We sell hobby gadgets online under our own brand and want a small remote-controlled quadcopter with a camera for first-time flyers of 14 and over. Broken blades, burnt motors and parcels damaged in the post cause most returns in this class.

1. Volume is 100,000 a year. It is a cheap product, and unit cost decides most arguments.
2. Ready to fly, it fits a space of 350 x 350 x 100 mm, so that customers can return it without taking it apart.
3. It weighs no more than 150 g ready to fly.
4. It flies for 0.11 h (about 6½ minutes) of lively flying on a charge, at an average draw of 16 W.
5. It runs on one 3.7 V rechargeable cell with a two-pin BT2.0 plug, to suit our charger. Customers change the cell without tools.
6. It sends a live 720p picture to a phone. The camera is the only payload. We sell it as a spare, so it comes off without tools.
7. It works with our 2.4 GHz handset at 30 m outdoors.
8. If it drifts sideways into a wall or a hand, the blades must not touch.
9. It survives a fall of 1 m onto a wooden floor, and the same fall in its carton.
10. Customers replace blades, landing gear and whatever shields the blades at home with a small screwdriver.
11. A blocked rotor must not burn out its motor.
12. At dusk the flyer can tell nose from tail from below.
13. The maker is a toy factory that moulds plastics and assembles by hand. No mould may need more than one side slide, and nothing is soldered on the final assembly line.

The handset, charger and phone holder are bought separately.

The designer's answer:

**What 16 W has to lift**

I work with 110 g, a weight of 0.110 x 9.81 = 1.08 N, or 0.27 N per rotor. A tally of the parts as drawn comes nearer 128 g, so lift must also suffice there. A 500 mAh cell holds 0.5 x 3.7 = 1.85 Wh, and at 16 W that lasts 0.116 h. The rotors therefore have to be efficient, because a larger cell adds weight.

The other load cases are a 1 m fall on any corner, a blow on a propeller hub, a jammed blade and a slow drift into a wall.

**Main choices**

| Choice | Taken | Rejected, and why |
|---|---|---|
| Rotor drive | 125 mm propellers, geared 6:1 | 55 mm propellers straight on the motors. For equal lift, air power rises as 125/55 = 2.3 times. Hover takes 3.5 mN m at 4,800 rpm, or 1.76 W a rotor; here it would take 4 x 1.76 x 2.3 = 16 W, the whole budget before motor losses. |
| Frame | Two X-shaped shells | A hub with four tubular arms. Sixteen wires would have to be threaded through tubes; in an open shell they are laid in. |
| Guard | 130° arc on two struts | A full ring. It is stiffer, but about 270 mm more of 3 mm rod adds 1.7 g each, 7 g in all. Need 8 outweighs that saving, as the check below shows. |
| Landing gear | Two separate skids | Longer feet under the rotors. A broken foot would mean undoing the screws that clamp the drive. |
| Cell access | Hinged door | A loose sliding lid, which gets lost. |

The rotors stand on a 160 mm square. Over the guards the craft measures about 308 x 310 mm, and the guards' end knobs top out at 90 mm.

**One rotor's drive**

At full throttle a rotor turns at 6,000 rpm, takes an estimated 5.1 mN m and lifts 0.47 N. Four lift 1.88 N, which is 1.7 times the weight at 110 g and 1.5 times at 128 g.

- **Motor.** A 7 x 20 mm coreless motor runs at 48,000 rpm unloaded, so its constant is 3.7 V / 5,027 rad/s = 0.74 mN m/A. At 36,000 rpm it has lost a quarter of its speed and draws a quarter of its 5.6 A stall current, 1.4 A. That gives 1.03 mN m. The rotor needs 5.1/6 = 0.85, and the rest covers friction.
- **Gears.** They have module 0.3, with 9 and 54 teeth, 9.45 mm apart. Tooth force is 5.1/8.1 = 0.63 N. A nylon pinion runs on an acetal wheel. One nylon carrier holds both motor and bushes, so a single moulding sets the centre distance.
- **Bearings.** A 1.97 mm steel shaft runs in two oiled bronze bushes, 25.5 mm apart between centres. The lower one carries 0.63/cos 20° x 28.7/25.5 = 0.75 N on 2 x 2 mm, or 0.19 MPa.
- **End float.** This is 0.5 mm. Nylon swells in damp air, and about 0.3 mm of growth still leaves the shaft free.
- **Hub blows.** A collar fills the space between the upper bush and the propeller hub. A blow on the hub goes into the bush and does not push the wheel out of mesh.
- **Gear pan.** Wheel and pinion hang up to 6 mm below the pod's floor, and the foot stands on one side only, so in an open base grass or hair could reach them. The pod base therefore closes round and under both, 0.3 mm from the wheel and 0.8 mm below the shafts. Air for the motor passes seven slots of 1 x 5 mm, 34 mm² in all against some 20 mm² at the top of the pod. What is thinner than a slot can still get in. The pan takes a deeper mould and adds 0.5 g a pod, 2 g in all, or 2% more power in hover.

Neighbouring rotors turn opposite ways, so there are two hands of propeller.

**Jammed blades and current**

A stalled motor would turn 3.7 x 5.6 = 21 W into heat. Each motor switch stands on a shunt that the controller reads in every pulse. It holds the motor to 2 A and stops all four after 0.3 s at that limit. Below about 2/5.6 = 36% throttle a blocked motor can stay under 2 A and go on heating, so before release the firmware must also detect a block there. Four motors at 2 A plus 0.42 A for electronics make 8.4 A, within the battery plug's 9 A. All motor sockets have plus on the same pin.

**Guards, skids and blades as spares**

The blade tips clear the guard's knobs by about 5.4 mm. Each guard is held by one screw and two pegs, one in a round hole and one in a slot, so moulding scatter cannot jam it. Each skid has two screws and two pegs. A propeller pushes onto four light ribs, and a cross screw carries torque and lift. All three are polypropylene, which bends before it breaks.

Below each rotor a loop foot ends 18.5 mm above the floor. It carries nothing in a level landing, but in a tilted one it meets the ground before the gear.

**Cell, door and camera**

The cell slides in from the tail. Its bay is 9.3 mm high for an 8 mm cell, which leaves 1.3 mm for swelling. The door's back wall is also its spring. A push of about 13 N frees two barbs, and the door swings down 90° onto two heels. Both battery leads then hang out and are parted outside. A foam pad presses the cell against the door's stops.

The camera slides back onto three hooks until a square catch springs up into the belly. Pulling a tab down frees it. Its lead plugs into a socket in the belly.

**Materials and processes**

At 100,000 a year moulds pay for nearly every plastic piece.

| Pieces | Material | Process | What it asks of the shape |
|---|---|---|---|
| Shells, canopy, tray, door, lens bezel | ABS | Injection moulding | Shell walls near 0.9 mm; bosses with draft |
| Caps, pod bases, guards, skids, propellers, camera halves | PP | Injection moulding | Side features that one slide can form |
| Carrier, pinion | PA6 | Injection moulding | Crush ribs in the carrier's press seats |
| Main gear, collar | Acetal | Injection moulding | Gate clear of running faces |
| Arm panels, light covers, headlight lens | PC | Injection moulding | Gate at the edge |
| Rotor shaft | Stainless steel 304 | Cold heading, drilling, grinding | Largest diameter at the head |
| Flight board, light strips, nose board | FR4 | Etched and reflowed | Plugs at the flight board's edges |
| Cell pad | Foam | Die cutting | Flat outline |

Motors, bushes, cell, camera module, switch, plugs, silicone grommets and 40 tapping screws are bought. Of the screws, 28 are one size, ST1.4 x 6.

**Lights and leads**

Each arm has a strip whose lamps shine up through a red panel and down through a cover. The covers are red in front and green behind. The motor pair runs through two clips along one wall of the arm, and the light pair along the other. The flight board floats in four grommets, away from motor vibration. Its wire aerial rises into the canopy.

**A lid without wires**

1. Lay lights, switch, camera socket, foam pad, door and tray in the open lower shell; screw down the flight board.
2. Build the four drives on the bench, set them in the shell's forks and plug everything in.
3. Screw on the upper shell, which already carries canopy and panels.
4. Add pod bases, caps, propellers, guards, skids, camera and cell.

Two screws per pod clamp base, lower shell, carrier and upper shell together. Leads are soldered to their boards and parts beforehand.

**Check against the brief**

| Need | Verdict |
|---|---|
| 1. Cost | Not costed; moulds suit the volume |
| 2. Size | Met: about 308 x 310 x 90 mm, within 350 x 350 x 100 mm |
| 3. Mass | Met as drawn: 110 g working figure, about 128 g by tally, against 150 g; stiffened full rings have still to be weighed |
| 4. Flight time | 0.116 h from a full cell leaves only 5% as drawn. Missed by the sum with full rings on: 0.116/1.08 = 0.107 h, under 0.11 h. Needs a larger cell or less weight, and is then to be tested |
| 5. Cell and plug | Met: BT2.0, no tools |
| 6. Camera | Met: 720p module, freed by a tab and a plug |
| 7. Range | To be tested |
| 8. Blade contact | Missed: only a light brush against a wall is kept off |
| 9. Falls | To be tested, bare and in the carton, which has first to be designed |
| 10. Spares | Met as drawn: one screw per blade set or guard, two per skid; a full ring also needs its propeller off |
| 11. Blocked rotor | To be tested with the firmware |
| 12. Nose and tail | Red and green, plus a headlight; not shown until the lamps' brightness is settled and tried from below at dusk |
| 13. Factory limits | Met: at most one slide; plugs on the line |

Need 8 is the main weakness. An estimated 0.35 N on one knob closes the 5.4 mm gap, which absorbs ½ x 0.35 x 5.4 = 0.95 mJ. At 110 g that is a drift of only 0.13 m/s. A hand can also reach the blades between neighbouring guards, whose knobs stand about 133 mm apart at the sides and 102 mm at nose and tail. The buyer must know it. Before release each guard must become a full ring round its rotor, level with the blades and much stiffer than the present rod, that keeps them off a wall or a hand met sideways, tried at drifting speed. It must go on before the propeller and leave a way to the propeller's screw. The extra rod alone brings the tally to 128 + 7 = 135 g, which leaves 15 g for stiffening. Hovering then takes (135/128)^1.5 = 1.08 times the power, which more than uses up the 5% of flight time in hand. Lighter parts, or a larger cell within the same 15 g, must win it back.

The model doesn't have the rings yet: it still shows the 130° arc guards. The section of ring and struts, and the flight time that their weight leaves, have first to be worked out.

design.py (build123d, millimetres) builds the pieces and their assembly, and ends with product, the parts list, where each made piece names the folder of its shop programs. Its other words: bodies: what moves as one, the first standing still; joins: how the copies of a body hold; joints: a tree, each at 0 in the pose drawn; after: joints that move first; holds_by: the pair that keeps a setting, or hand, or load; stops: copies that meet at the end of a range; couples: gears, screws, belts and cables; cables: drawn only; order: each copy with the way it comes from, and how far; show: about six seconds of the product at work; limbs: a latch, tab or flap that bends as part of its piece; yearly: how many are made in a year; spec: the ratings, loads, sizes and flows of such a product; drives: what moves each axis; tools: tool points with their payload; balances: it walks, flies, swims or balances. Part 1 of 3:

FILE: design.py
"""Toy camera quadcopter: four geared rotors in a two-part X shell, with guards, skids and a Wi-Fi camera."""
import math
from functools import cache

from build123d import *


# Airframe mouldings are drawn at their height above the floor; the nose points to -y.
ROTOR_OFFSET = 80  # each rotor axis from the middle, in x and in y
ARM_ANGLE = 47.5  # from the x axis; in an arm's frame the rotor axis is the origin and +x points outward
QUARTERS = [(-1, -1), (1, -1), (1, 1), (-1, 1)]  # rotors 1 to 4: front left, front right, rear right, rear left
WALL, THIN_WALL = 0.9, 0.78  # in ABS and in PP; each ..._ROOM is the inside of the skin listed before it
CORNER_R, ROOT_R = WALL / 2, WALL / 3  # in the corners between the shells' walls; at the roots of the lower shell's posts, pockets and forks
DRAFT = 0.6  # on bosses, ribs and bores
SLOPE = math.tan(math.radians(DRAFT))
BELLY, POD_FLOOR, FLOOR, SEAM, DECK, PLINTH = 40, 43, 46, 52, 58.5, 64.5

# Hull
FRONT, TAIL, WAIST, ROOT_RADIUS = 38, 44, 36, 16
ARM_TIP_HALF, ARM_ROOT_HALF, ARM_LENGTH = 8.4, 14.6, 70
UPPER_SIDE = [(SEAM, 0, 0), (52.5, 0.03, 0.03), (55, 0.35, 0.5), (55.8, 2.2, 0.7), (PLINTH + 1, 7, 7.6)]  # height, set-in at the pod, at the root; a creased flank runs out toward the root
UPPER_ROOM = [(50, 0.88, 0.88), (52.1, 0.94, 0.94), (54.4, 1.18, 1.3), (55.1, 2.86, 1.42), (PLINTH + 1, 8, 8.68)]
UPPER_BLEND = [(54.1, 1.15, 1.25), (54.37, 1.26, 1.29), (54.53, 1.49, 1.32)]  # rounds the inside of the crease
LOWER_SIDE = [(FLOOR, 2.6, 3), (50.3, 0.04, 0.04), (SEAM, 0, 0)]
LOWER_ROOM = [(FLOOR + WALL, 3.1, 3.5), (50.5, 0.94, 0.94), (SEAM + 1, 0.88, 0.88)]
LIP_IN, LIP_DEPTH, LIP_STATIONS, LIP_ANGLES = 1, 1.1, (-29, -52), (-130, -45, 45, 130)  # tabs of the upper shell inside the lower pieces
DECK_CROWN = [(0, 64), (22, 63.2), (34, 61.4), (50, 59.2), (66, DECK)]  # radius, height
FUSELAGE = [(SEAM, 24.5, -41.5, 38), (58, 23.8, -37.5, 37), (PLINTH, 22.5, -30.6, 35.1)]  # height, half width, nose, tail
FUSELAGE_ROOM = [(50, 23.7, -41.3, 37.2), (57.5, 22.9, -36.7, 36.1), (PLINTH - WALL, 21.6, -30.4, 34.2)]
CHIN = [(FLOOR, 20, -36.5, 30), (50.3, 24.4, -41.4, 37.9), FUSELAGE[0]]
CHIN_ROOM = [(FLOOR + WALL, 19.6, -36.2, 29.6), (50.6, 23.5, -40.5, 37), (SEAM + 1, 23.6, -40.65, 37.1)]
RIDGE_TOP = 60.6
RIDGE_FOOT = [(-19, 5.4), (-47, 7.6), (-66, 1.6)]  # along the arm, half width
RIDGE_CREST = [(-23.5, 4.7), (-47, 6.1), (-57, 0.6)]
PANEL, PANEL_EAVES, PANEL_CREASE = [(-25, 4.4), (-46, 5.5), (-42.5, 0)], 0.9, 1.8
CANOPY = [(PLINTH, 22.4, -30.5, 35), (70, 21.4, -25.3, 33), (74.7, 19.2, -19, 29.3), (78, 15.2, -12.3, 24.3), (80, 9.3, -5, 17.5), (80.7, 2, 2.5, 9.5)]
CANOPY_SEAT, CANOPY_SCREWS, BRIDGE_WIDTH = PLINTH + 0.8, [(-15, 2), (15, 2)], 6
FIN_HALF, FIN_REACH, FIN_FOOT, FIN_TOP = 2.8, 18, 74.5, 82.4

# Pod
POD_R = 16.3
POD_UPPER = [(POD_R, SEAM), (15.6, 55.5), (13.1, DECK + 1)]  # radius, height
POD_UPPER_ROOM = [(15.36, 52.1), (14.7, 55.3), (12.1, DECK + 0.8)]
POD_LOWER = [(14.6, POD_FLOOR), (15.8, 47), (POD_R, SEAM)]
POD_LOWER_ROOM = [(14.05, POD_FLOOR + THIN_WALL), (15.03, 47.2), (15.55, SEAM + 1)]
CAP_STEPS = [(9.6, DECK), (9.4, 64), (8.8, 65.8), (7.4, 66.5), (7.1, 68.6), (6.5, 70), (5, 70.7), (4.5, 73), (3.8, 74)]
CAP_HOLE, HUMP_TOP, HUMP_HALF, HUMP_END = 6.2, 66, 5.4, -15.8
CAP_HOOKS, CAP_HOOK_W, CAP_CATCH, CAP_BARB = (0, 120, 240), 3, 54, 0.75  # three legs snap under ribs of the deck
CAP_BARB_HEIGHT = CAP_CATCH - 0.25  # the barbs click in over the whole scatter of both mouldings
POD_VENTS = [(13.3, -3.2), (13.3, 3.2)]  # beside the guard's boss
FORK, FORK_END = [(-18, 8.4), (-11.4, 8.4), (-2, 14), (2.7, 14), (2.7, 8.7), (-2.5, 8.7), (-14.6, 3.6)], POD_R + 0.15  # the lower shell's seat for the drive
NECK_RIB = (-15.5, 8.6)  # where a rib from each pod screw's boss runs into the arm's wall
GEAR_PAN = 36.2  # inside floor of the pan that closes the pod base under main gear and pinion
FOOT_BOTTOM, FOOT_TURN = 18.5, 35  # turned from the arm toward the nose or tail
FOOT_R_TOP, FOOT_R_BOTTOM, FOOT_WALL, FOOT_LIP = 15.2, 16, 1.2, 1
FOOT_ROOT_WALL = 2
FOOT_HALF_TOP, FOOT_HALF_BOTTOM = 11.6, 9.2
FOOT_WINDOW = [(41, 6.9), (23.5, 4.5)]  # height, half width
FOOT_SLIT = [(46.7, 5.5), (45.5, 5.5)]
FOOT_BAR, FOOT_BAR_R = [(44.6, 6.4), (40, 6.4)], 14.7  # the crossbar lies back between the foot's legs

# Guard
GUARD_TURN = 4  # from the arm toward the nose or tail
GUARD_R, GUARD_REACH, GUARD_ARC, GUARD_ROD, GUARD_HEIGHT, GUARD_TILT = 68, 75, 65, 3, 79.5, 8  # the knobs stand 5 clear of the blade tips
KNOB_D, KNOB_H = 7, 9.4
KNOB_CORE = 5  # cored from below against sink
STRUT_D, STRUT_DEPTH, STRUT_ANGLE, STRUT_ROOT, STRUT_KNEE, STRUT_BEND = 2.7, 4, 31, (1.5, 11.5, 60.6), (51.5, 62.5), 18  # deeper toward the root
YOKE_R, YOKE_T, YOKE_BOSS, YOKE_BOSS_TOP = 13.4, 1.8, 12.2, 64
YOKE_PEGS, PEG_SLOT = [(6.2, -9.8), (6.2, 9.8)], 0.5  # the first stands in a round hole, the second in a slot that points at it

# Propeller
BLADE_HEIGHT, HUB_D, HUB_BOTTOM, HUB_TOP = 82.6, 5, -9.4, 5
BLADE = [(1.3, 1.6, -1.6, 21, 1.6), (9, 3.8, -4.2, 22, 1.3), (20, 6, -9.4, 21, 1.05), (36, 6, -8, 17.5, 0.92),
         (54, 5.2, -6.2, 13.5, 0.84), (60.5, 4.6, -5.4, 12.5, 0.82), (62.4, 3.6, -4.4, 12.5, 0.82)]  # radius, leading edge, trailing edge, pitch angle, thickness
BLADE_CAMBER, BLADE_RISE = 0.05, 0.045  # of the chord, of the radius
BLADE_EDGE, AEROFOIL = 0.25, [(0, 0), (0.06, 0.75), (0.28, 1)]  # land at both edges; the nose: along the chord, share of the rest of the thickness
BLADE_TAPER, BLADE_AFT = 1.4, 0.76  # the trailing edge closes over this length from the least thickness that fills
BLADE_ANGLES = [140, 49, 139, 48]
HANDS = [1, -1, 1, -1]  # 1 turns anticlockwise seen from above; the rear left one takes the hand of its diagonal partner, or the craft would spin

# Skid
SKID_T, SKID_TIP, SKID_KNEE, SKID_BAR, SKID_ARCH = 1, 87, (27, 34), 19, (40, 7)
SKID_INNER, SKID_OUTER = (26.4, 21), (39.3, 34.5)  # x at the floor and at the top
SKID_PLAN = [(27, 84), (34, 81), (39, 75.5), (42.8, 61), (40.6, 52), (43.2, 45), (39.3, 33)]
SKID_WAIST = [(20, 74), (34, 56)]  # the runner is narrower than the legs
SKID_PAD, SKID_PAD_T, SKID_SCREW, SKID_PEG = (8.5, 16.5), 1.5, (24, 12.4), (30, 12.4)

# Camera
CAMERA_NOSE, CAMERA_TAIL, LENS_HEIGHT = -32.5, 14.5, 34.5
CAMERA_HALF, CAMERA_CORNER = 17, 13
CAMERA_TOP = [(LENS_HEIGHT, 0), (37.5, 0.95), (BELLY, 2.6)]  # height, set-in
CAMERA_TOP_ROOM = [(LENS_HEIGHT - 0.6, -0.05), (37.3, 0.95), (BELLY - THIN_WALL, 2.15)]
CAMERA_BOTTOM = [(28.4, 4.6), (31, 1.9), (LENS_HEIGHT, 0)]
CAMERA_BOTTOM_ROOM = [(28.4 + THIN_WALL, 4.05), (31.3, 1.9), (LENS_HEIGHT + 0.6, -0.1)]
LENS_D, BEZEL_D, BEZEL_T = 7, 10.4, 2.2
CAMERA_SCREWS, MODULE_HEIGHT, MODULE_T = [(-8.5, -4), (8.5, -4)], 32.2, 0.8
HOOKS, HOOK_TOE = [(0, -20, 7), (-6.6, 3, 3.4), (6.6, 3, 3.4)], 2.2  # slide clip: x, y and width of each hook
CATCH_ROOT, CATCH_Y, CATCH_TAB, CATCH_W, CATCH_T, CATCH_BARB = -4, 8.8, 18, 5.4, 1.2, 0.7  # square catch on a tongue, whose tab is pulled down to free it
CATCH_KNEE, CATCH_TAB_HEIGHT = CATCH_Y + 2.6, LENS_HEIGHT + 2
CAMERA_LEAD_Y, LEAD_NOTCH = 0, (3.6, 0.6)  # the lead is gripped in a notch of the left seam

# Tapping screws ST1.4, each 3.2 or more in its boss
SCREW_D, PILOT, CLEAR, HEAD_ROOM, BOSS_D, WELL_D = 1.4, 1.1, 1.6, 3.1, 3.1, 4.9
SHELL_SCREWS, SHELL_SCREW_HEAD, SHELL_BOSS_END = [(-20.5, 0), (-69, 0)], 50.6, 51.5
PILOT_DEPTH = 5  # tall bosses are cored further, against sink
POD_SCREWS = [(0, -11.4), (0, 11.4)]

# Drive
MODULE, PINION_TEETH, GEAR_TEETH, SHIFT = 0.3, 9, 54, 0.35
DEDENDUM, PINION_THINNING, GEAR_THINNING = 1.4, 0.025, 0.065  # the pair runs at 0.1 over or under its centre distance
MOTOR_X = -MODULE * (PINION_TEETH + GEAR_TEETH) / 2
MOTOR_D, MOTOR_L, MOTOR_SHAFT, MOTOR_REACH, MOTOR_FACE = 7, 20, 1, 5, 42
GEAR_HEIGHT, GEAR_FACE, GEAR_HUB, PINION_HEIGHT, PINION_FACE, PINION_GRIP = 37.8, 2, 2.7, 37.2, 3.2, 0.06
SHAFT_D, SHAFT_END, SHAFT_L, SHAFT_SEAT, SHAFT_SEAT_L, SHAFT_HEAD, SHAFT_HEAD_T = 1.97, 1.75, 41.6, 2.1, 2.6, 3.2, 0.7
CROSS_HEIGHT, CROSS_HOLE, CROSS_SEAT, CROSS_PILOT, CROSS_HEAD, CROSS_BOSS = 77, 1.05, 2.2, 0.8, 2.2, 2.9  # for a tapping screw ST1 x 5, with 2.4 of full thread in the hub
BUSH_BORE, BUSH_D, BUSH_L, BUSH_PROUD, END_FLOAT = 2, 4, 2, 0.2, 0.5  # the carrier grows 0.3 in damp air
BUSH_HEIGHTS = (GEAR_HEIGHT + GEAR_HUB + END_FLOAT, 66.5)
COLLAR_HEIGHT = BUSH_HEIGHTS[1] + BUSH_L
COLLAR_D, COLLAR_L = 3.8, BLADE_HEIGHT + HUB_BOTTOM - COLLAR_HEIGHT  # from the shaft's shoulder to the hub, so that a blow on the hub goes straight to the bush
CARRIER_PLATE, CARRIER_T, TUBE_D, SOCKET_D, SOCKET_TOP = 50, 1, 5.3, 8.3, 52.5
FORK_HEIGHT, SHAFT_SHOULDER = CARRIER_PLATE - WALL, COLLAR_HEIGHT - GEAR_HEIGHT
KNURL_GRIP = 0.1  # of the main gear's bore on the shaft's knurl
RIB_GRIP, RIB_PLAY, SNUG = 0.2, 0.04, 0.02  # pressed bores grip by crush ribs; between these a seat has play, and the collar is snug
HUB_GRIP, HUB_PLAY = 0.04, 0.06  # the propeller is changed by hand: only four light ribs touch the shaft
PLAY = 0.2  # of moulded pegs, pilots and slots

# Battery bay
BAY_HALF, BAY_FRONT, RAIL_X, RAIL_TOP = 13.3, -25.5, 9.4, 42.1
HATCH_HALF, HATCH_FRONT = 16.3, 20.5  # the door is the tail of the bay's floor; there the bay is wider, with a lane for the leads on each side of the cell
CELL_W, CELL_L, CELL_T, CELL_FRONT, CELL_SWELL = 25, 43, 8, -13, 1.3
CELL_END, TRAY_HEIGHT, TRAY_T = CELL_FRONT + CELL_L, RAIL_TOP + CELL_T + CELL_SWELL, 1
TRAY_TOP = TRAY_HEIGHT + TRAY_T
GATE_PAD, GATE_PAD_D = (0, 15.4), 3.6  # takes the sprue behind the camera, level with the cradles of the door
PULL_TAB_W, PULL_TAB_L, PULL_TAB_T = 7.6, 10, 0.2
PAD_W, PAD_H, PAD_R, PAD_T, PAD_SQUEEZE = 18, 4, 1, 3, 1  # foam in front of the cell
CELL_PLUG_Y, CELL_PLUG_Z, CELL_PLUG_L, CELL_PLUG_W, CELL_PLUG_T = 37.2, RAIL_TOP + PULL_TAB_T, 5.5, 5.4, 4  # BT2.0, as a plain envelope
DOOR_PIN, DOOR_PIN_D, DOOR_BACK, DOOR_TOP, DOOR_OPEN, DOOR_RIB_X = 2.6, 2, 41.85, 53.2, 90, 4.6
HEEL_X, HEEL_L, HEEL_H, HEEL_TIP = 8, 9, 5, 2.4  # two heels under the door meet the belly when it is open
HINGE_Y, HINGE_Z = HATCH_FRONT + (DOOR_PIN_D + PLAY) / 2, BELLY + DOOR_PIN_D / 2
HEEL_Y = HINGE_Y + HINGE_Z - BELLY
CRADLE_END = HATCH_FRONT + DOOR_PIN_D + PLAY + WALL
LATCH_X, LATCH_BARB, LATCH_BEND, LATCH_STOP = 12.9, 0.8, 6.5, 1.5  # the door's back wall is the spring; its two barbs lie on lugs beside the cell's way

# Boards, lights and plugs
BOARD_W, BOARD_L, BOARD_T, BOARD_CORNER, BOARD_HEIGHT = 40, 44, 0.8, 4, 55.9  # the longest socket tails end 0.9 above the tray
BOARD_TOP = BOARD_HEIGHT + BOARD_T
BOARD_SCREWS = [(sx * (BOARD_W / 2 - BOARD_CORNER), sy * (BOARD_L / 2 - BOARD_CORNER)) for sx, sy in QUARTERS]
SPIGOT_D, SPIGOT_TOP, POST_CORE, TRAY_BOSS, FLANGE_D = 2.9, 58.9, 2.1, 1.1, 4.2
GROMMET_NECK, GROMMET_D, GROMMET_SQUEEZE = 4, 5.4, 0.4  # the board touches only rubber, and floats at about 260 Hz, half the motors' frequency
MOTOR_PLUG = dict(ways=2, pitch=2, width=5.9, back=1.35, depth=6.25, height=4.8, hole=0.75, tail=3.4)  # JST PH, side entry
SMALL_PLUG = dict(ways=2, pitch=1.25, width=4.25, back=1.05, depth=4.45, height=3.5, hole=0.5, tail=2.7)  # Molex PicoBlade, side entry
CAMERA_PLUG = dict(SMALL_PLUG, ways=3, width=5.5)
PLUG_PROUD, PLUG_GRIP = 1.5, 0.03
MOTOR_ROW, SMALL_ROW = BOARD_W / 2 - MOTOR_PLUG["depth"], BOARD_L / 2 - SMALL_PLUG["depth"]
MOTOR_SOCKETS = [(sx * MOTOR_ROW, sy * 9.6, 90 - 90 * sx) for sx, sy in QUARTERS]  # x, y, the way the mouth faces
SMALL_SOCKETS = [*[(sx * 10.4, sy * SMALL_ROW, 90 * sy) for sx, sy in QUARTERS], (3.6, -SMALL_ROW, -90), (4.9, SMALL_ROW, 90)]  # four arms, headlight, switch
CAMERA_SOCKET = (-3.2, -SMALL_ROW, -90)
BATTERY_PADS, BATTERY_HOLE, AERIAL_PAD, WIRE_HOLE = [(-1, 18.5), (-5, 18.5)], 1.2, (7.6, -12.6), 0.7  # plus, minus
WIRE_D, WIRE_CLIPS, WIRE_HEIGHT = 0.6, [(-25, 5.4), (-57.5, 7.6)], 48.2  # two slotted ribs hold each motor's pair along the arm's outer wall
STRIP_X, STRIP_L, STRIP_W, STRIP_HEIGHT = -41, 30, 6, 50.6
STRIP_SCREW, STRIP_PEG, STRIP_PADS, PEG_D = -12.3, 12.8, [(-8.6, -1.6), (-8.6, 1.6)], 1.6
COVER_X, COVER_L, COVER_W, COVER_DROP = -39, 16, 6.8, 1.8
COVER_POST, COVER_POST_W = COVER_L / 2 - 0.35, 3
STRIP_RIBS = [(COVER_X - COVER_POST, 0), (STRIP_X + STRIP_L / 2 - 0.6, 0)]  # over the cover's inner post, and over the strip's end beyond the panel's window
PANEL_WINDOW_X, PANEL_WINDOW_L, PANEL_WINDOW_W = -34, 13, 5
HEADLIGHT_Z, HEADLIGHT_D, HEADLIGHT_SEAT = 48.8, 2.6, -37.4
NOSE_BOARD_Y, NOSE_BOARD_W, NOSE_BOARD_H, NOSE_BOARD_T, NOSE_PADS = -33.6, 13, 7.6, 1, [(-3, 3.9), (3, 3.9)]
SWITCH_AT, SWITCH_L, SWITCH_W, SWITCH_H, SWITCH_TRAVEL, SWITCH_PITCH = (27, 0), 8.5, 3.7, 3.5, 2, 2.5  # SS-12D00, in the gap between a skid's pads
POCKET_TOP = SEAM - LIP_DEPTH - 0.1
SWITCH_SEAT = POCKET_TOP - SWITCH_H
BELLY_SOCKET_AT, BELLY_SOCKET_L, BELLY_SOCKET_EAR = (-SWITCH_AT[0], SWITCH_AT[1]), 6.9, 1.2  # for the camera's plug, opposite the switch; ears as wide as the switch


def arm_frame(sx, sy, turn=0):
    """The frame of one arm, or of what is turned from it toward the nose or tail."""
    angle = math.radians(ARM_ANGLE + turn)
    return Location((sx * ROTOR_OFFSET, sy * ROTOR_OFFSET, 0), (0, 0, math.degrees(math.atan2(sy * math.sin(angle), sx * math.cos(angle)))))


ARMS = [arm_frame(*q) for q in QUARTERS]
GUARDS = [arm_frame(*q, GUARD_TURN) for q in QUARTERS]


def both_sides(points):
    """A closed outline from its half at +y."""
    return [*points, *[(x, -y) for x, y in reversed(points) if y]]


def hull_outline(z, tip, root):
    """The X in plan at one height, set in by tip at the pods and by root at the body."""
    def arm_edge(side, axis, face):
        a, b = ((ARMS[2] * Pos(x, side * half)).position for x, half in ((0, ARM_TIP_HALF - tip), (-ARM_LENGTH, ARM_ROOT_HALF - root)))
        corner = a + (b - a) * ((face - root - tuple(a)[axis]) / tuple(b - a)[axis])
        return [(a.X, a.Y), (corner.X, corner.Y)]

    rear, front = ([*arm_edge(-1, 0, WAIST)[::-1], *arm_edge(1, 1, face)] for face in (TAIL, FRONT))
    right = [*[(x, -y) for x, y in reversed(front)], *rear]
    with BuildSketch(Plane.XY.offset(z)) as outline:
        Polygon(*right, *[(-x, y) for x, y in reversed(right)], align=None)
        fillet([v for v in outline.vertices() if abs(v.X) < ROTOR_OFFSET / 2], ROOT_RADIUS + root)
    return outline.sketch


def ovals(rows, inset=0):
    """Level ellipses from rows of height, half width, nose and tail."""
    with BuildSketch(mode=Mode.PRIVATE):
        return [Pos(0, (nose + tail) / 2, z) * Ellipse(half - inset, (tail - nose) / 2 - inset, mode=Mode.PRIVATE) for z, half, nose, tail in rows]


def flat(points, plane, radius=0):
    """A polygon on a plane, with rounded corners if a radius is given."""
    with BuildSketch(plane) as sketch:
        Polygon(*points, align=None)
        if radius:
            fillet(sketch.vertices(), radius)
    return sketch.sketch


def sharp_edges(part, low, high=None, hollow=False):
    """A part's sharp outside edges, or its hollow corners, at one height or between two."""
    sides, found = {}, []
    for face in part.faces():
        for edge in face.edges():
            if all(low - 0.001 < (edge @ u).Z < (high or low) + 0.001 for u in (0, 0.5, 1)):
                sides.setdefault(edge, []).append(face.normal_at(edge @ 0.5))
    for edge, normals in sides.items():
        if len(normals) == 2 and normals[0].get_angle(normals[1]) > 20 and (normals[0].cross(normals[1]).dot(edge % 0.5) < 0) == hollow:
            found.append(edge)
    return found


def rounded(shape, radius, low, high=None):
    """A solid with its sharp edges at one height, or between two, rounded."""
    if not radius:
        return shape
    with BuildPart() as solid:
        add(shape)
        fillet(sharp_edges(solid.part, low, high), radius)
    return solid.part


def barrel(arc, foot=None):
    """A pod's solid of revolution under an arc of three points, carried straight down to foot if that is given."""
    with BuildPart() as solid:
        with BuildSketch(Plane.XZ):
            with BuildLine():
                ThreePointArc(*arc)
                below = [(0, foot), (arc[0][0] + 0.05, foot)] if foot else [(0, arc[0][1])]
                Polyline(arc[2], (0, arc[2][1]), *below, arc[0])
            make_face()
        revolve(axis=Axis.Z)
    return solid.part


def under_deck(drop):
    """All that lies under the crowned deck."""
    with BuildPart() as solid:
        with BuildSketch(Plane.XZ):
            with BuildLine():
                Spline(*[(r, z - drop) for r, z in DECK_CROWN], tangents=[(1, 0), (1, 0)])
                Polyline((DECK_CROWN[-1][0], DECK - drop), (140, DECK - drop), (140, BELLY), (0, BELLY), (0, DECK_CROWN[0][1] - drop))
            make_face()
        revolve(axis=Axis.Z)
    return solid.part


def ridge(inset):
    """The raised wedge on an arm that carries the red panel."""
    def plan(points, z, by):
        (x0, y0), (x1, y1), (x2, y2) = points
        return flat(both_sides([(x0 - by, y0 - by), (x1, y1 - by), (x2 + 3 * by, y2 - 0.3 * by)]), Plane.XY.offset(z))

    with BuildPart() as solid:
        loft([plan(RIDGE_FOOT, DECK - 1 - inset, 1.2 * inset), plan(RIDGE_CREST, RIDGE_TOP - inset, 0.7 * inset)], ruled=True)
    return solid.part


def upper_body(side, pod, fuselage, inset, radius=0):
    """The upper shell as a full solid: its skin, or with an inset the room under it, which a radius rounds at its upper edges and its crease."""
    deck = DECK - inset
    with BuildPart() as hull:
        bands = [[*side[:2], UPPER_BLEND[0]], UPPER_BLEND, [UPPER_BLEND[-1], *side[3:]]] if radius else [side]
        for band in bands:
            loft([hull_outline(*level) for level in band], ruled=band is not UPPER_BLEND)
        add(under_deck(inset), mode=Mode.INTERSECT)
    with BuildPart() as drum:
        add(pod)
        split(bisect_by=Plane.XY.offset(deck), keep=Keep.BOTTOM)
    with BuildPart() as plinth:
        loft(ovals(fuselage))
    with BuildPart() as body:
        add(rounded(hull.part, radius, deck, PLINTH))
        place(rounded(drum.part, radius, deck), *ARMS)
        add(rounded(plinth.part, radius, fuselage[-1][0]))
        place(rounded(ridge(inset), radius, RIDGE_TOP - inset), *ARMS)
    return body.part


@cache
def upper_skin():
    return upper_body(UPPER_SIDE, barrel(POD_UPPER), FUSELAGE, 0)


def lower_body(side, chin, inset):
    """The lower shell as a full solid, with the battery bay under it."""
    with BuildPart() as body:
        loft([hull_outline(*level) for level in side], ruled=True)
        loft(ovals(chin), ruled=True)
        for half, front, flare, back in ((BAY_HALF, BAY_FRONT, 4, CELL_END), (HATCH_HALF, HATCH_FRONT - WALL, 1, TAIL)):
            bay = [(half + WALL - inset + more, front + inset - flare * more, back - inset, z) for more, z in ((0, BELLY + inset), (0.25, side[-1][0]))]
            loft([flat([(-x, y0), (x, y0), (x, y1), (-x, y1)], Plane.XY.offset(z), 1.5 - inset) for x, y0, y1, z in bay], ruled=True)
    return body.part


def dome(inset):
    """The canopy as a full solid."""
    high = CANOPY[-1][0] - PLINTH
    _, half, nose, tail = CANOPY[0]
    middle, fx, fy = (nose + tail) / 2, 1 - inset / half, 1 - 2.5 * inset / (tail - nose)
    rows = [(PLINTH + (z - PLINTH) * (1 - inset / high), w * fx, middle + (a - middle) * fy, middle + (b - middle) * fy) for z, w, a, b in CANOPY]
    with BuildPart() as solid:
        loft(ovals(rows))
    return solid.part


def fin():
    with BuildPart() as solid:
        loft(ovals([(FIN_FOOT + (FIN_TOP - FIN_FOOT) * h, FIN_HALF * w, -FIN_REACH * l, FIN_REACH * l) for h, w, l in ((0, 1, 1), (0.45, 0.92, 0.92), (0.8, 0.65, 0.68), (1, 0.15, 0.3))]))
    return solid.part


def cap_body(inset):
    """The stepped cap and its hump over the motor as a full solid; with an inset it reaches below the rim."""
    steps = [(r - inset, z - 0.7 * inset) for r, z in CAP_STEPS[:-1]] + [(CAP_STEPS[-1][0] - 0.5 * inset, CAP_STEPS[-1][1] - inset)]
    with BuildPart() as solid:
        revolve(flat([(0, steps[0][1]), *steps, (0, steps[-1][1])], Plane.XZ), axis=Axis.Z)
        levels = ((DECK - 0.7 * inset, inset), (HUMP_TOP - 1.2 - 0.4 * inset, 0.2 + inset), (HUMP_TOP - inset, 1.1 + 0.5 * inset))
        loft([flat(both_sides([(-2, HUMP_HALF - by), (HUMP_END + by, HUMP_HALF - by)]), Plane.XY.offset(z), 3.4 - by) for z, by in levels], ruled=True)
    return solid.part


def across_foot(rows, start, radius=0):
    """A prism along the way the foot faces, through two rows of height and half width."""
    (z0, y0), (z1, y1) = rows
    with BuildPart() as solid:
        extrude(flat([(-y1, z1), (y1, z1), (y0, z0), (-y0, z0)], Plane.YZ.offset(start), radius), POD_R + 8, dir=(1, 0, 0))
    return solid.part


def loop_foot():
    """The curved plate under a pod, facing +x, before its window is cut."""
    top, inner = POD_FLOOR + 2, FOOT_R_BOTTOM - FOOT_WALL
    section = [(FOOT_R_TOP - FOOT_ROOT_WALL, top), (inner, FOOT_BOTTOM), (FOOT_R_BOTTOM + FOOT_LIP, FOOT_BOTTOM),
               (FOOT_R_BOTTOM + FOOT_LIP, FOOT_BOTTOM + 1.2), (FOOT_R_BOTTOM - 0.1, FOOT_BOTTOM + 2.4), (FOOT_R_TOP, top)]
    with BuildPart() as solid:
        revolve(flat(section, Plane.XZ.rotated((0, 0, -90))), axis=Axis.Z, revolution_arc=180)
        add(across_foot([(top + 3, FOOT_HALF_TOP + 0.5), (FOOT_BOTTOM - 0.3, FOOT_HALF_BOTTOM)], 1, 1.8), mode=Mode.INTERSECT)
    return solid.part


RIM_FRAME = Pos(GUARD_REACH, 0, GUARD_HEIGHT) * Rot(0, GUARD_TILT, 0) * Pos(-GUARD_R, 0, 0)  # the rim rises toward its knobs


def on_rim(angle):
    return (RIM_FRAME * Rot(0, 0, angle) * Pos(GUARD_R, 0, 0)).position


def strut_corners(side):
    """Root, knee and top of a guard's strut, which lie in one upright plane."""
    root, top = Vector(STRUT_ROOT[0], side * STRUT_ROOT[1], STRUT_ROOT[2]), on_rim(side * STRUT_ANGLE)
    knee = root + (top - root) * ((STRUT_KNEE[0] - root.X) / (top.X - root.X))
    return root, Vector(knee.X, knee.Y, STRUT_KNEE[1]), top


def guard_frame():
    """Rim, knobs and struts."""
    with BuildPart() as solid:
        with BuildLine(mode=Mode.PRIVATE) as rim:
            ThreePointArc(on_rim(-GUARD_ARC), on_rim(0), on_rim(GUARD_ARC))
        paths = [(rim.wire(), GUARD_ROD)]
        for side in (-1, 1):
            with BuildLine(mode=Mode.PRIVATE) as strut:
                FilletPolyline(*strut_corners(side), radius=STRUT_BEND)
            straight, *rest = strut.wire().edges().sort_by(Axis.X)
            paths.append((Wire(rest), STRUT_D))
            along = straight % 0
            root = Plane(straight @ 0, x_dir=Vector(0, 0, 1) - along * along.Z, z_dir=along)
            for back, size in ((1.5, 0.4), (0.9, 0.8), (0, 1)):
                with BuildSketch(root.offset(-back)):
                    Ellipse(size * STRUT_DEPTH / 2, size * STRUT_D / 2)
            with BuildSketch(root.offset(straight.length)):
                Circle(STRUT_D / 2)
            loft(ruled=True)
        for path, d in paths:
            with BuildSketch(Plane(path @ 0, z_dir=path % 0)):
                Circle(d / 2)
            sweep(path=path)
        with BuildPart(mode=Mode.PRIVATE) as knob:
            Cylinder(KNOB_D / 2, KNOB_H)
            fillet(knob.edges().filter_by(GeomType.CIRCLE), KNOB_D / 2 - 0.2)
        with Locations(on_rim(-GUARD_ARC), on_rim(GUARD_ARC)):
            add(knob.part)
    return solid.part


def blade_line(row, hand, shares=(0, 0.5, 1)):
    """Points of a blade section's mean line, as y and z, at shares of the chord from the leading edge."""
    radius, lead, trail, pitch, _ = row
    chord = [(lead + (trail - lead) * u, 4 * u * (1 - u) * BLADE_CAMBER * (lead - trail)) for u in shares]
    return [(hand * y, radius * BLADE_RISE + y * math.tan(math.radians(pitch)) + crown) for y, crown in chord]


def blade(hand):
    """One twisted blade along +x, with a round nose and a thin trailing edge; hand 1 turns anticlockwise seen from above."""
    with BuildPart() as solid:
        for row in BLADE:
            radius, lead, trail, _, thick = row
            section = [*[(u, BLADE_EDGE + t * (thick - BLADE_EDGE)) for u, t in AEROFOIL], (max(0.55, 1 - BLADE_TAPER / (lead - trail)), max(BLADE_AFT, 0.7 * thick)), (1, BLADE_EDGE)]
            section.insert(-2, tuple((a + b) / 2 for a, b in zip(*section[-3:-1])))
            shares, depths = zip(*section)
            faces = [[(y, z + side * t / 2) for (y, z), t in zip(blade_line(row, hand, shares), depths)] for side in (1, -1)]
            with BuildSketch(Plane.YZ.offset(radius)):
                with BuildLine():
                    for face in faces:
                        add(Edge.make_spline(face[:-1], parameters=[math.sqrt(u) for u in shares[:-1]]))
                        Line(*face[-2:])
                    for end in (0, -1):
                        Line(faces[0][end], faces[1][end])
                make_face()
        loft()
    return solid.part


def skid_loop(x, grow):
    """The middle line of a skid's band, seen from the side at x and moved outward by grow; the toes are solid."""
    low = SKID_T / 2
    half = [((0, SKID_ARCH[1]), 60), ((SKID_ARCH[0], low), 40), ((SKID_TIP, low), 1.3 if grow > 0 else 2.1), (SKID_KNEE, 14), ((SKID_BAR, FLOOR - SKID_PAD_T / 2), 5)]
    corners = [*half, *[((-y, z), r) for (y, z), r in reversed(half[1:])]]
    with BuildSketch(Plane.YZ.offset(x)) as loop:
        Polygon(*[point for point, _ in corners], align=None)
        for point, radius in corners:
            fillet(loop.vertices().sort_by_distance((*point, 0))[0], radius)
        offset(amount=grow)
    return loop.sketch


def skid_band():
    """A skid's loop, which thins outward for draft and leans out toward the floor."""
    x0, x1 = SKID_INNER[1] - 5, 45
    halves = [(x, SKID_T / 2 - (x - SKID_INNER[0]) * SLOPE * 0.9) for x in (x0, x1)]
    with BuildPart() as solid:
        loft([skid_loop(x, half) for x, half in halves], ruled=True)
        loft([skid_loop(x, -half) for x, half in halves], ruled=True, mode=Mode.SUBTRACT)
        front = [(SKID_INNER[0], -1), (x1, -1), (x1, 4), (SKID_OUTER[0], 4), (SKID_OUTER[1], FLOOR + 1), (SKID_INNER[1], FLOOR + 1)]
        extrude(flat(front, Plane.XZ), SKID_TIP + 2, both=True, mode=Mode.INTERSECT)
        with BuildSketch(Plane.XY.offset(-2)) as plan:
            Polygon(*both_sides([(x0, SKID_PLAN[0][1]), *SKID_PLAN])[::-1], align=None)
            fillet([v for v in plan.vertices() if v.X > SKID_PLAN[0][0] + 1], 7)
        extrude(amount=FLOOR + 4, mode=Mode.INTERSECT)
    return solid.part


def camera_body(levels, inset=0):
    """Half of the camera's housing as a full solid."""
    with BuildPart() as solid:
        for z, by in levels:
            with BuildSketch(Plane.XY.offset(z)):
                with Locations((0, (CAMERA_NOSE + CAMERA_TAIL) / 2)):
                    RectangleRounded(2 * (CAMERA_HALF - by - inset), CAMERA_TAIL - CAMERA_NOSE - 2 * (by + inset), CAMERA_CORNER - by - inset)
        loft()
    return solid.part


BOTTOM = (Align.CENTER, Align.CENTER, Align.MIN)
TOP = (Align.CENTER, Align.CENTER, Align.MAX)


def post(d, end, root, slope=SLOPE):
    """An upright boss or core pin, d across at its free end and wider toward its root."""
    wide = d + 2 * slope * abs(root - end)
    with BuildPart() as solid:
        with Locations((0, 0, min(end, root))):
            if slope:
                Cone(*((d / 2, wide / 2) if end < root else (wide / 2, d / 2)), abs(root - end), align=BOTTOM)
            else:
                Cylinder(d / 2, abs(root - end), align=BOTTOM)
    return solid.part


def pin(d, z0, z1):
    """A plain upright cylinder between two heights."""
    return post(d, z0, z1, 0)


def rib(xs, ys, end, root, radius=0):
    """An upright rib or core, over xs and ys at its free end and wider toward its root."""
    (x0, x1), (y0, y1) = sorted(xs), sorted(ys)
    with BuildPart() as solid:
        loft([flat([(x0 - g, y0 - g), (x1 + g, y0 - g), (x1 + g, y1 + g), (x0 - g, y1 + g)], Plane.XY.offset(z), radius and radius + g)
              for z, g in ((end, 0), (root, SLOPE * abs(root - end)))], ruled=True)
    return solid.part


def pilot(mouth, end):
    """The hole for a tapping screw that is driven upward, cored on to end."""
    with BuildPart() as hole:
        add(pin(PILOT, mouth - 1, mouth + PILOT_DEPTH))
        add(post(PILOT - 2 * SLOPE * (end - mouth), end, mouth))
    return hole.part


def ribbed_bore(d, z0, z1, play=RIB_PLAY, grip=RIB_GRIP, ribs=6):
    """The room for a part d across, less the crush ribs that hold it."""
    rib_radius = 0.1 + d / 16
    with BuildPart() as bore:
        with BuildSketch(Plane.XY.offset(z0)):
            Circle((d + play) / 2)
            with PolarLocations((d - grip) / 2 + rib_radius, ribs, 180 / ribs):
                Circle(rib_radius, mode=Mode.SUBTRACT)
        extrude(amount=z1 - z0)
    return bore.part


def span(middle, size):
    return middle - size / 2, middle + size / 2


def at(frames, points):
    """Each point in each frame."""
    return [frame * Pos(*point) for frame in frames for point in points]


def place(shape, *places, mode=Mode.ADD):
    """Adds a feature to the part that is being built, at each of the places."""
    with Locations(*(places or [(0, 0, 0)])):
        add(shape, mode=mode)


def cut(shape, *places):
    place(shape, *places, mode=Mode.SUBTRACT)


def lozenge(x, length, width, end, root):
    """A rib with round ends along an arm."""
    return rib(span(x, length), span(0, width), end, root, width / 2 - 0.3)


SKID_SCREWS = [(sx * SKID_SCREW[0], sy * SKID_SCREW[1]) for sx, sy in QUARTERS]
SKID_PEGS = [(sx * SKID_PEG[0], sy * SKID_PEG[1]) for sx, sy in QUARTERS]
CAP_HOOK_FRAMES = [Rot(0, 0, angle) for angle in CAP_HOOKS]
OUTER_SIDES = [-sx * sy for sx, sy in QUARTERS]  # in each arm's frame, the sign of y toward the craft's side
CAP_R = CAP_STEPS[0][0]


def across(points, xs):
    """A prism along x between xs, from its outline in y and z."""
    with BuildPart() as solid:
        extrude(flat(points, Plane.YZ.offset(min(xs))), abs(xs[1] - xs[0]), dir=(1, 0, 0))
    return solid.part


def fork(z0, z1):
    """The plate that reaches from an arm's end to the pod's screws, open for the main gear and the motor's socket."""
    with BuildPart() as solid:
        with BuildSketch(Plane.XY.offset(z0)):
            Polygon(*both_sides(FORK)[::-1], align=None)
            Circle(FORK_END + WALL / 2, mode=Mode.INTERSECT)
        extrude(amount=z1 - z0, dir=(0, 0, 1))
    return solid.part


@cache
def make_upper_shell():
    hooks = [arm * frame for arm in ARMS for frame in CAP_HOOK_FRAMES]
    with BuildPart() as room:
        add(upper_body(UPPER_ROOM, barrel(POD_UPPER_ROOM, 50), FUSELAGE_ROOM, WALL, CORNER_R))
        with BuildPart(mode=Mode.SUBTRACT):  # bosses and ribs
            place(post(BOSS_D, SHELL_BOSS_END, PLINTH), *at(ARMS, SHELL_SCREWS))
            place(post(BOSS_D, CARRIER_PLATE + CARRIER_T, DECK), *at(ARMS, POD_SCREWS))
            run, rise = NECK_RIB[0] - POD_SCREWS[1][0], NECK_RIB[1] - POD_SCREWS[1][1]
            neck = [Location((x, y, 0), (0, 0, math.degrees(math.atan2(side * rise, run)))) for side, (x, y) in zip((-1, 1), POD_SCREWS)]
            place(rib((0, math.hypot(run, rise)), span(0, 0.8), SEAM, DECK), *[arm * frame for arm in ARMS for frame in neck])
            place(rib((CAP_R + 0.3, POD_R + 1), span(0, BOSS_D), CAP_CATCH, DECK, 0.4), *GUARDS)
            place(rib(span(CAP_R + 0.56, 0.8), span(0, CAP_HOOK_W + 0.8), CAP_CATCH, DECK), *hooks)
            for x in LIP_STATIONS:
                half = ARM_TIP_HALF + (ARM_ROOT_HALF - ARM_TIP_HALF) * -x / ARM_LENGTH
                for side in (-1, 1):
                    place(rib(span(x, 1.2), (side * (half - 2.4), side * (half + 1)), SEAM - LIP_DEPTH - 1, DECK), *ARMS)
            place(rib((POD_R - 2.4, POD_R + 1), span(0, 1.2), SEAM - LIP_DEPTH - 1, DECK), *[arm * Rot(0, 0, angle) for arm in ARMS for angle in LIP_ANGLES])
            place(rib(span(0, WALL), (NOSE_BOARD_Y - 5, NOSE_BOARD_Y + 0.5), FLOOR + WALL + NOSE_BOARD_H + 0.1, PLINTH))  # keeps the nose board in its slots
            for side in (-1, 1):  # ribs stop the door when shut, and its latch at the end of its travel
                xs, stop = span(side * (LATCH_X - 2), 0.8), DOOR_BACK - WALL - LATCH_STOP
                place(rib(xs, (stop - 1, TAIL), DOOR_TOP + 0.04, PLINTH))
                place(rib(xs, (stop - 1, stop), SEAM - 0.4, DOOR_TOP + 0.04))
            # Ribs back the switch and the camera's socket against the finger
            place(rib(span(0, SWITCH_W), span(0, 0.8), POCKET_TOP - 1, PLINTH), *[(x, y + side * (SWITCH_L / 2 - 0.6)) for x, y in (SWITCH_AT, BELLY_SOCKET_AT) for side in (-1, 1)])
            # Ribs back each light strip, and through it the cover, against a grip on the arm
            place(rib(span(0, 0.8), span(0, COVER_POST_W), STRIP_HEIGHT + BOARD_T + PLAY / 2, RIDGE_TOP), *at(ARMS, STRIP_RIBS))
    with BuildPart() as shell:
        loft([hull_outline(z, LIP_IN, LIP_IN) for z in (SEAM - LIP_DEPTH, SEAM)], ruled=True)
        place(pin(2 * (POD_R - LIP_IN), SEAM - LIP_DEPTH, SEAM), *ARMS)
        add(upper_skin())
        _, half, nose, tail = CANOPY[0]
        seat = [(PLINTH, half - 1.15, nose + 2.1, tail - 1.7)]
        extrude(ovals(seat)[0], CANOPY_SEAT - PLINTH)  # locates the canopy
        cut(room.part)
        with BuildPart(mode=Mode.SUBTRACT):  # holes and windows
            with BuildSketch(Plane.XY.offset(PLINTH - 2)):
                add(Pos(0, 0, -PLINTH) * ovals(seat, 1.2)[0])
                with Locations((0, CANOPY_SCREWS[0][1])):
                    Rectangle(2 * half, BRIDGE_WIDTH, mode=Mode.SUBTRACT)
            extrude(amount=4)
            place(pin(CLEAR, PLINTH - 2, PLINTH + 2), *CANOPY_SCREWS)
            for screw, roof in zip(SHELL_SCREWS, (DECK - WALL, DECK)):
                place(pilot(SHELL_BOSS_END, roof), *at(ARMS, [screw]))
            place(pilot(CARRIER_PLATE + CARRIER_T, DECK - WALL - 0.3), *at(ARMS, POD_SCREWS))
            place(pin(PILOT, 53, DECK + 1), *at(GUARDS, [(YOKE_BOSS, 0)]))
            place(rib((CAP_R - 1.5, CAP_R + 0.08), span(0, CAP_HOOK_W + PLAY), DECK - 1.2, DECK + 1), *hooks)
            place(pin(PEG_D + PLAY / 2, DECK - 1.2, DECK + 1), *at(GUARDS, YOKE_PEGS[:1]))
            with BuildSketch(Plane.XY.offset(DECK - 1.2)):
                with Locations(*at(GUARDS, YOKE_PEGS[1:])):
                    SlotCenterToCenter(PEG_SLOT, PEG_D + PLAY / 2, rotation=90)
            extrude(amount=2)
            place(post(1.5, 55.5, DECK + 1), *at(GUARDS, POD_VENTS))
            place(pin(TUBE_D + 0.45, DECK - 2, DECK + 1), *ARMS)  # pilots the carrier
            place(post(TUBE_D + 0.35, DECK - WALL + 0.4, DECK - WALL - 0.1, 0.9), *ARMS)  # lead-in
            place(rib((HUMP_END + 1.1, MOTOR_X + 4), span(0, 8), DECK - 3.5, DECK + 1, 2.6), *ARMS)  # opening for the motor and its leads
            place(lozenge(PANEL_WINDOW_X, PANEL_WINDOW_L, PANEL_WINDOW_W, RIDGE_TOP - 1.2, RIDGE_TOP + 1), *ARMS)
    return shell.part


def nose_frame(y):
    """On the headlight's axis, with z pointing forward and y up."""
    return Location((0, y, HEADLIGHT_Z), (90, 0, 0))

@cache
def make_lower_shell():
    inside, bay_floor, pad = FLOOR + WALL, BELLY + WALL, CELL_FRONT - PAD_T + PAD_SQUEEZE
    strip_screws, strip_pegs = (at(ARMS, [(STRIP_X + x, 0)]) for x in (STRIP_SCREW, STRIP_PEG))
    socket_xs, socket_ys = span(0, CAMERA_PLUG["height"] + PLAY), span(0, CAMERA_PLUG["width"] + PLAY)
    with BuildPart() as room:
        add(lower_body(LOWER_ROOM, CHIN_ROOM, WALL))
        with BuildPart(mode=Mode.SUBTRACT):
            place(post(WELL_D, SEAM + 2, FLOOR), *at(ARMS, SHELL_SCREWS))
            place(post(2 * (FORK_END + WALL), CARRIER_PLATE, FLOOR), *ARMS)  # a wall closes each arm and carries its fork
            place(rib((SHELL_SCREWS[0][0], -FORK_END), span(0, 3), CARRIER_PLATE, FLOOR), *ARMS)
            place(rib(span(0, 1), (pad - 0.2, HATCH_FRONT - 0.5), RAIL_TOP, bay_floor - 0.2), (-RAIL_X, 0), (RAIL_X, 0))  # battery rails
        for z in (inside, bay_floor):
            fillet(sharp_edges(room.part, z), CORNER_R)
        with BuildPart(mode=Mode.SUBTRACT) as bulkhead:  # carries the foam pad
            place(rib(span(0, 2 * BAY_HALF + 0.6), (pad - WALL + 0.02, pad - 0.03), inside - 0.1, bay_floor - 0.2))
            place(rib(span(0, 4 * BAY_HALF), span(pad, 5 * WALL), bay_floor, BELLY))
            fillet(sharp_edges(bulkhead.part, bay_floor, hollow=True), ROOT_R)
        for side in (-1, 1):  # jambs of the doorway
            cut(rib((side * (HATCH_HALF + 0.2), side * (HATCH_HALF + 0.2 + WALL)), (DOOR_BACK - 2.5, TAIL + 1), SEAM + 2, FLOOR))
        cut(rib(span(0, HEADLIGHT_D + 2), (HEADLIGHT_SEAT, -45), SEAM - LIP_DEPTH - 0.05, FLOOR))
    with BuildPart() as shell:
        add(lower_body(LOWER_SIDE, CHIN, 0))
        fillet(sharp_edges(shell.part, FLOOR, hollow=True), CORNER_R)  # where the bay leaves the belly
        cut(room.part)
        # Posts of the tray and flight board, the light strips and the skids; pockets of the switch and the camera's socket
        with BuildPart() as posts:
            place(post(SPIGOT_D + 1.2, TRAY_HEIGHT - TRAY_BOSS, inside - 0.2), *BOARD_SCREWS)
            place(pin(SPIGOT_D, inside, TRAY_TOP), *BOARD_SCREWS)
            place(post(SPIGOT_D - 2 * SLOPE * (SPIGOT_TOP - TRAY_TOP), SPIGOT_TOP, TRAY_TOP), *BOARD_SCREWS)
            place(post(BOSS_D, STRIP_HEIGHT, inside - 0.2), *strip_screws)
            place(post(PEG_D + 0.9, STRIP_HEIGHT, inside - 0.2), *strip_pegs)
            place(pin(CLEAR - PLAY, STRIP_HEIGHT - 1, STRIP_HEIGHT + 1.2), *strip_pegs)
            place(post(BOSS_D, FLOOR + 4.8, inside - 0.2), *SKID_SCREWS)
            place(rib(span(0, SWITCH_W + PLAY + 2 * WALL), span(0, SWITCH_L + PLAY + 2 * WALL), SWITCH_SEAT + 2.7, inside - 0.2), SWITCH_AT)
            place(rib((socket_xs[0] - WALL, socket_xs[1] + WALL), (socket_ys[0] - WALL, socket_ys[1] + WALL), POCKET_TOP - BELLY_SOCKET_EAR, inside - 0.2), BELLY_SOCKET_AT)
        fillet([edge for edge in sharp_edges(shell.part, inside, hollow=True) if posts.part.distance_to(edge @ 0.5) < 0.001], ROOT_R)
        cut(post(2 * FORK_END, SEAM + 1, POD_FLOOR), *ARMS)  # the pod bases stand here
        place(fork(FORK_HEIGHT, CARRIER_PLATE), *ARMS)
        fillet(sharp_edges(shell.part, FORK_HEIGHT, hollow=True), ROOT_R)
        # Doorway, cradles of the door's pins and lugs of its latch
        cut(rib(span(0, 2 * HATCH_HALF + 0.1), (CRADLE_END, TAIL + 3), BELLY - 1, SEAM + 1))
        cut(rib(span(0, 2 * BAY_HALF), (HATCH_FRONT - 0.1, CRADLE_END + 1), BELLY - 1, bay_floor + CORNER_R + 0.1))
        clips = [arm * Pos(x, side * y) for arm, side in zip(ARMS, OUTER_SIDES) for x, y in WIRE_CLIPS]
        with BuildPart():
            for side in (-1, 1):
                xs, ys, edge = (side * (BAY_HALF + 0.05), side * (HATCH_HALF + 0.4)), (HATCH_FRONT - 0.6, CRADLE_END - 0.05), DOOR_BACK + 0.15
                place(rib(xs, ys, BELLY - WALL, BELLY + 0.1))
                place(rib(xs, ys, RAIL_TOP + 1.4, bay_floor - 0.2))
                place(across([(edge, SEAM), (edge + 0.3, SEAM - 0.55), (TAIL - 0.1, SEAM - 1.7), (TAIL - 0.1, SEAM)], (side * LATCH_X, side * (HATCH_HALF + 0.6))))
            # Clips of the motors' leads, guides of the nose board and the sprue's pad
            place(rib(span(0, 0.8), span(0, 2 * WIRE_D + 1.7), WIRE_HEIGHT + 2, inside - 0.2), *clips)
            for side in (-1, 1):
                place(rib(span(side * NOSE_BOARD_W / 2, 2.2), span(NOSE_BOARD_Y - NOSE_BOARD_T / 2, 3), inside + 3, inside - 0.2))
            place(post(GATE_PAD_D, BELLY - WALL, BELLY + 0.1), GATE_PAD)
        with BuildPart(mode=Mode.SUBTRACT):
            # Holes and slots in the forks, clips, cradles and posts
            place(pin(BOSS_D + PLAY / 2, FORK_HEIGHT - 1, SEAM), *at(ARMS, POD_SCREWS))
            place(rib(span(0, 2), span(0, 2 * WIRE_D), WIRE_HEIGHT - WIRE_D, SEAM), *clips)
            for side in (-1, 1):
                place(rib((side * (BAY_HALF - 1), side * (BAY_HALF + DOOR_PIN + PLAY)), span(HINGE_Y, DOOR_PIN_D + PLAY), HINGE_Z - DOOR_PIN_D / 2 - 0.03, inside + 0.1))
            place(pin(PILOT, SPIGOT_TOP - PILOT_DEPTH - 0.6, SPIGOT_TOP), *BOARD_SCREWS)
            place(post(POST_CORE, TRAY_HEIGHT - TRAY_BOSS - WALL, FLOOR - 0.2), *BOARD_SCREWS)
            place(pin(PILOT, inside - 0.1, SEAM), *strip_screws)
            place(pin(PILOT, FLOOR - 1, SEAM), *SKID_SCREWS)
            place(pin(PEG_D + PLAY, FLOOR - 1, inside + 1), *SKID_PEGS)
            # Screw wells, each with a seat for the upper shell's boss
            place(post(HEAD_ROOM, SHELL_SCREW_HEAD, FLOOR - 1), *at(ARMS, SHELL_SCREWS))
            place(pin(CLEAR, FLOOR, SEAM), *at(ARMS, SHELL_SCREWS))
            place(pin(BOSS_D + PLAY, SHELL_BOSS_END, SEAM + 1), *at(ARMS, SHELL_SCREWS))
            # Light windows and vents
            place(lozenge(COVER_X, COVER_L + 0.2, COVER_W + 0.2, FLOOR - 1, inside + 0.3), *ARMS)
            place(rib(span(0, 1.2), span(0, 10), FLOOR - 1, inside + 0.3, 0.5), *at(ARMS, [(-58 - 2.6 * k, 0) for k in range(3)]))
            place(rib(span(0, 13), span(0, 1.4), BELLY - 1, bay_floor + 0.3, 0.6), *[(0, y) for y in (-11, -8, -5)])
            # Switch pocket, seat of the headlight, slots of the nose board
            with Locations((*SWITCH_AT, SWITCH_SEAT)):
                Box(SWITCH_W + PLAY, SWITCH_L + PLAY, 4, align=BOTTOM)
                Box(2.5, SWITCH_TRAVEL + 3, 4)
            place(pin(HEADLIGHT_D + PLAY, -0.8, 6), nose_frame(HEADLIGHT_SEAT))
            place(rib(span(0, NOSE_BOARD_W + 0.3), span(NOSE_BOARD_Y - NOSE_BOARD_T / 2, NOSE_BOARD_T + PLAY), inside, SEAM))
            # Camera: slots for its hooks, a hole for its catch, a pocket for its socket
            for x, y, width in HOOKS:
                place(rib(span(x, width + PLAY), (y - HOOK_TOE - 1.5, y), BELLY - 1, bay_floor + 0.3))
            place(rib(span(0, CATCH_W + 0.4), (CATCH_Y - PLAY, CATCH_KNEE), BELLY - 1, bay_floor + 0.3))
            place(rib(socket_xs, socket_ys, FLOOR - 1, SEAM), BELLY_SOCKET_AT)
    return shell.part


@cache
def make_canopy():
    with BuildPart() as room:
        add(dome(WALL + 0.08))
        cut(post(BOSS_D, CANOPY_SEAT, FIN_TOP), *CANOPY_SCREWS)
    with BuildPart() as canopy:
        add(dome(0))
        add(fin())
        cut(room.part)
        cut(pilot(CANOPY_SEAT, CANOPY_SEAT + 6.5), *CANOPY_SCREWS)
    return canopy.part


@cache
def make_arm_panel():
    """The red lens on an arm's ridge, in the arm's frame with its seat on z = 0."""
    (x0, y0), (x1, y1), (notch, _) = PANEL
    with BuildPart() as panel:
        loft([flat(both_sides(PANEL), Plane.XY), flat(both_sides([(x0 - 0.3, y0 - 0.2), (x1 + 0.5, y1 - 0.2), (notch + 0.3, 0)]), Plane.XY.offset(PANEL_CREASE + 0.1))], ruled=True)
        add(across([(-y1 - 1, -1), (y1 + 1, -1), (y1 + 1, PANEL_EAVES - 0.1), (0, PANEL_CREASE), (-y1 - 1, PANEL_EAVES - 0.1)], (x1 - 1, x0 + 1)), mode=Mode.INTERSECT)
        place(lozenge(PANEL_WINDOW_X, PANEL_WINDOW_L - PLAY, PANEL_WINDOW_W - PLAY, -0.5, 0.2))
        cut(lozenge(PANEL_WINDOW_X, PANEL_WINDOW_L - 2.2, PANEL_WINDOW_W - 2.2, 0.5, -1))
    return panel.part


@cache
def make_light_cover():
    """The lens under an arm, with its flange's seat on z = 0; the light strip lies on its two posts."""
    top = STRIP_HEIGHT - FLOOR - WALL
    with BuildPart() as cover:
        place(lozenge(0, COVER_L, COVER_W, -WALL - COVER_DROP, 0.1))
        fillet(cover.edges().group_by(Axis.Z)[0], 1.6)
        place(lozenge(0, COVER_L + 1.4, COVER_W + 1.4, 1.1, 0))
        place(rib(span(0, 1.15), span(0, COVER_POST_W), top, 0.1), *[(side * COVER_POST, 0) for side in (-1, 1)])
        with BuildPart(mode=Mode.SUBTRACT) as hollow:
            place(lozenge(0, COVER_L - 2.2, COVER_W - 2.2, 1.1 - WALL - COVER_DROP, top + 1))
            fillet(hollow.edges().group_by(Axis.Z)[0], 0.6)
    return cover.part


@cache
def make_headlight_lens():
    with BuildPart() as lens:
        Cylinder(HEADLIGHT_D / 2, 3.6, align=BOTTOM)
        fillet(lens.edges().sort_by(Axis.Z)[-1], HEADLIGHT_D / 2 - 0.2)
        with BuildSketch():
            Circle(HEADLIGHT_D / 2 + 0.45)
            split(bisect_by=Plane.XZ.offset(0.6), keep=Keep.BOTTOM)  # the flange's flat clears the chin
        extrude(amount=-1)
    return lens.part


@cache
def make_pod_cap():
    with BuildPart() as room:
        add(cap_body(THIN_WALL))
        # A rib keeps the motor in its socket; it lies over the can's outer rim, clear of the leads however the motor is turned
        cut(rib(span(MOTOR_X + MOTOR_D / 2 - 0.3, 0.75), span(0, 4), MOTOR_FACE + MOTOR_L + PLAY, HUMP_TOP + 5))
    catch, inner = CAP_BARB_HEIGHT, CAP_R - THIN_WALL
    leg = [(inner, DECK), (inner + 0.06, catch - 1.3), (CAP_R - 0.05, catch - 1.3), (CAP_R + CAP_BARB, catch - 0.3), (CAP_R + CAP_BARB, catch), (CAP_R + 0.05, catch), (CAP_R, DECK)]
    with BuildPart() as hook:
        extrude(flat(leg, Plane.XZ), CAP_HOOK_W / 2, both=True)
    with BuildPart() as cap:
        add(cap_body(0))
        cut(room.part)
        cut(pin(CAP_HOLE, HUMP_TOP + 5.5, CAP_STEPS[-1][1] + 1))
        place(hook.part, *CAP_HOOK_FRAMES)
    return cap.part


@cache
def pod_base():
    """The bowl under a pod, with a pan round the gears and its foot toward +x."""
    arm = Rot(0, 0, -FOOT_TURN)
    with BuildPart() as room:
        add(barrel(POD_LOWER_ROOM))
        for x, y in POD_SCREWS:
            cut(rib(span(x, WELL_D), (y - math.copysign(WELL_D / 2, y), 2 * y), FORK_HEIGHT, POD_FLOOR, 2.3), arm)
    with BuildPart() as recess:
        add(across_foot(FOOT_BAR, 10))
        cut(pin(2 * FOOT_BAR_R, FOOT_BOTTOM, SEAM))
        cut(barrel(POD_LOWER))
    with BuildPart() as base:
        add(barrel(POD_LOWER))
        add(loop_foot())
        cut(room.part)
        cut(across_foot(FOOT_WINDOW, 5, 0.8))
        cut(recess.part)
        cut(across_foot(FOOT_SLIT, 10))
        cut(rib((-10, -POD_R - 1), span(0, 2 * FORK[0][1] + PLAY), FORK_HEIGHT - 0.1, SEAM + 1), arm)  # opens into the arm, and is clocked by its fork
        wells = [(MODULE * (GEAR_TEETH + 2) + 0.4, arm), (SOCKET_D + 0.2, arm * Pos(MOTOR_X, 0))]  # for the main gear; for the pinion and the motor's socket
        for d, where in wells:
            place(post(d + 2 * THIN_WALL, GEAR_PAN - THIN_WALL, POD_FLOOR + 0.4), where)
        for d, where in wells:
            cut(post(d, GEAR_PAN, POD_FLOOR + 1.5), where)
        cut(rib(span(0, 1), span(0, 5), GEAR_PAN - 2, GEAR_PAN + 0.3, 0.4), *at([arm], [(MOTOR_X + 2.4 * k, 0) for k in range(-1, 6)]))  # vents for the motor
        cut(post(HEAD_ROOM, FORK_HEIGHT - THIN_WALL, POD_FLOOR - 0.3), *at([arm], POD_SCREWS))
        cut(pin(CLEAR, POD_FLOOR, SEAM), *at([arm], POD_SCREWS))
    return base.part


def make_pod_base_a():
    return pod_base()


def make_pod_base_b():
    return mirror(pod_base(), Plane.XZ)
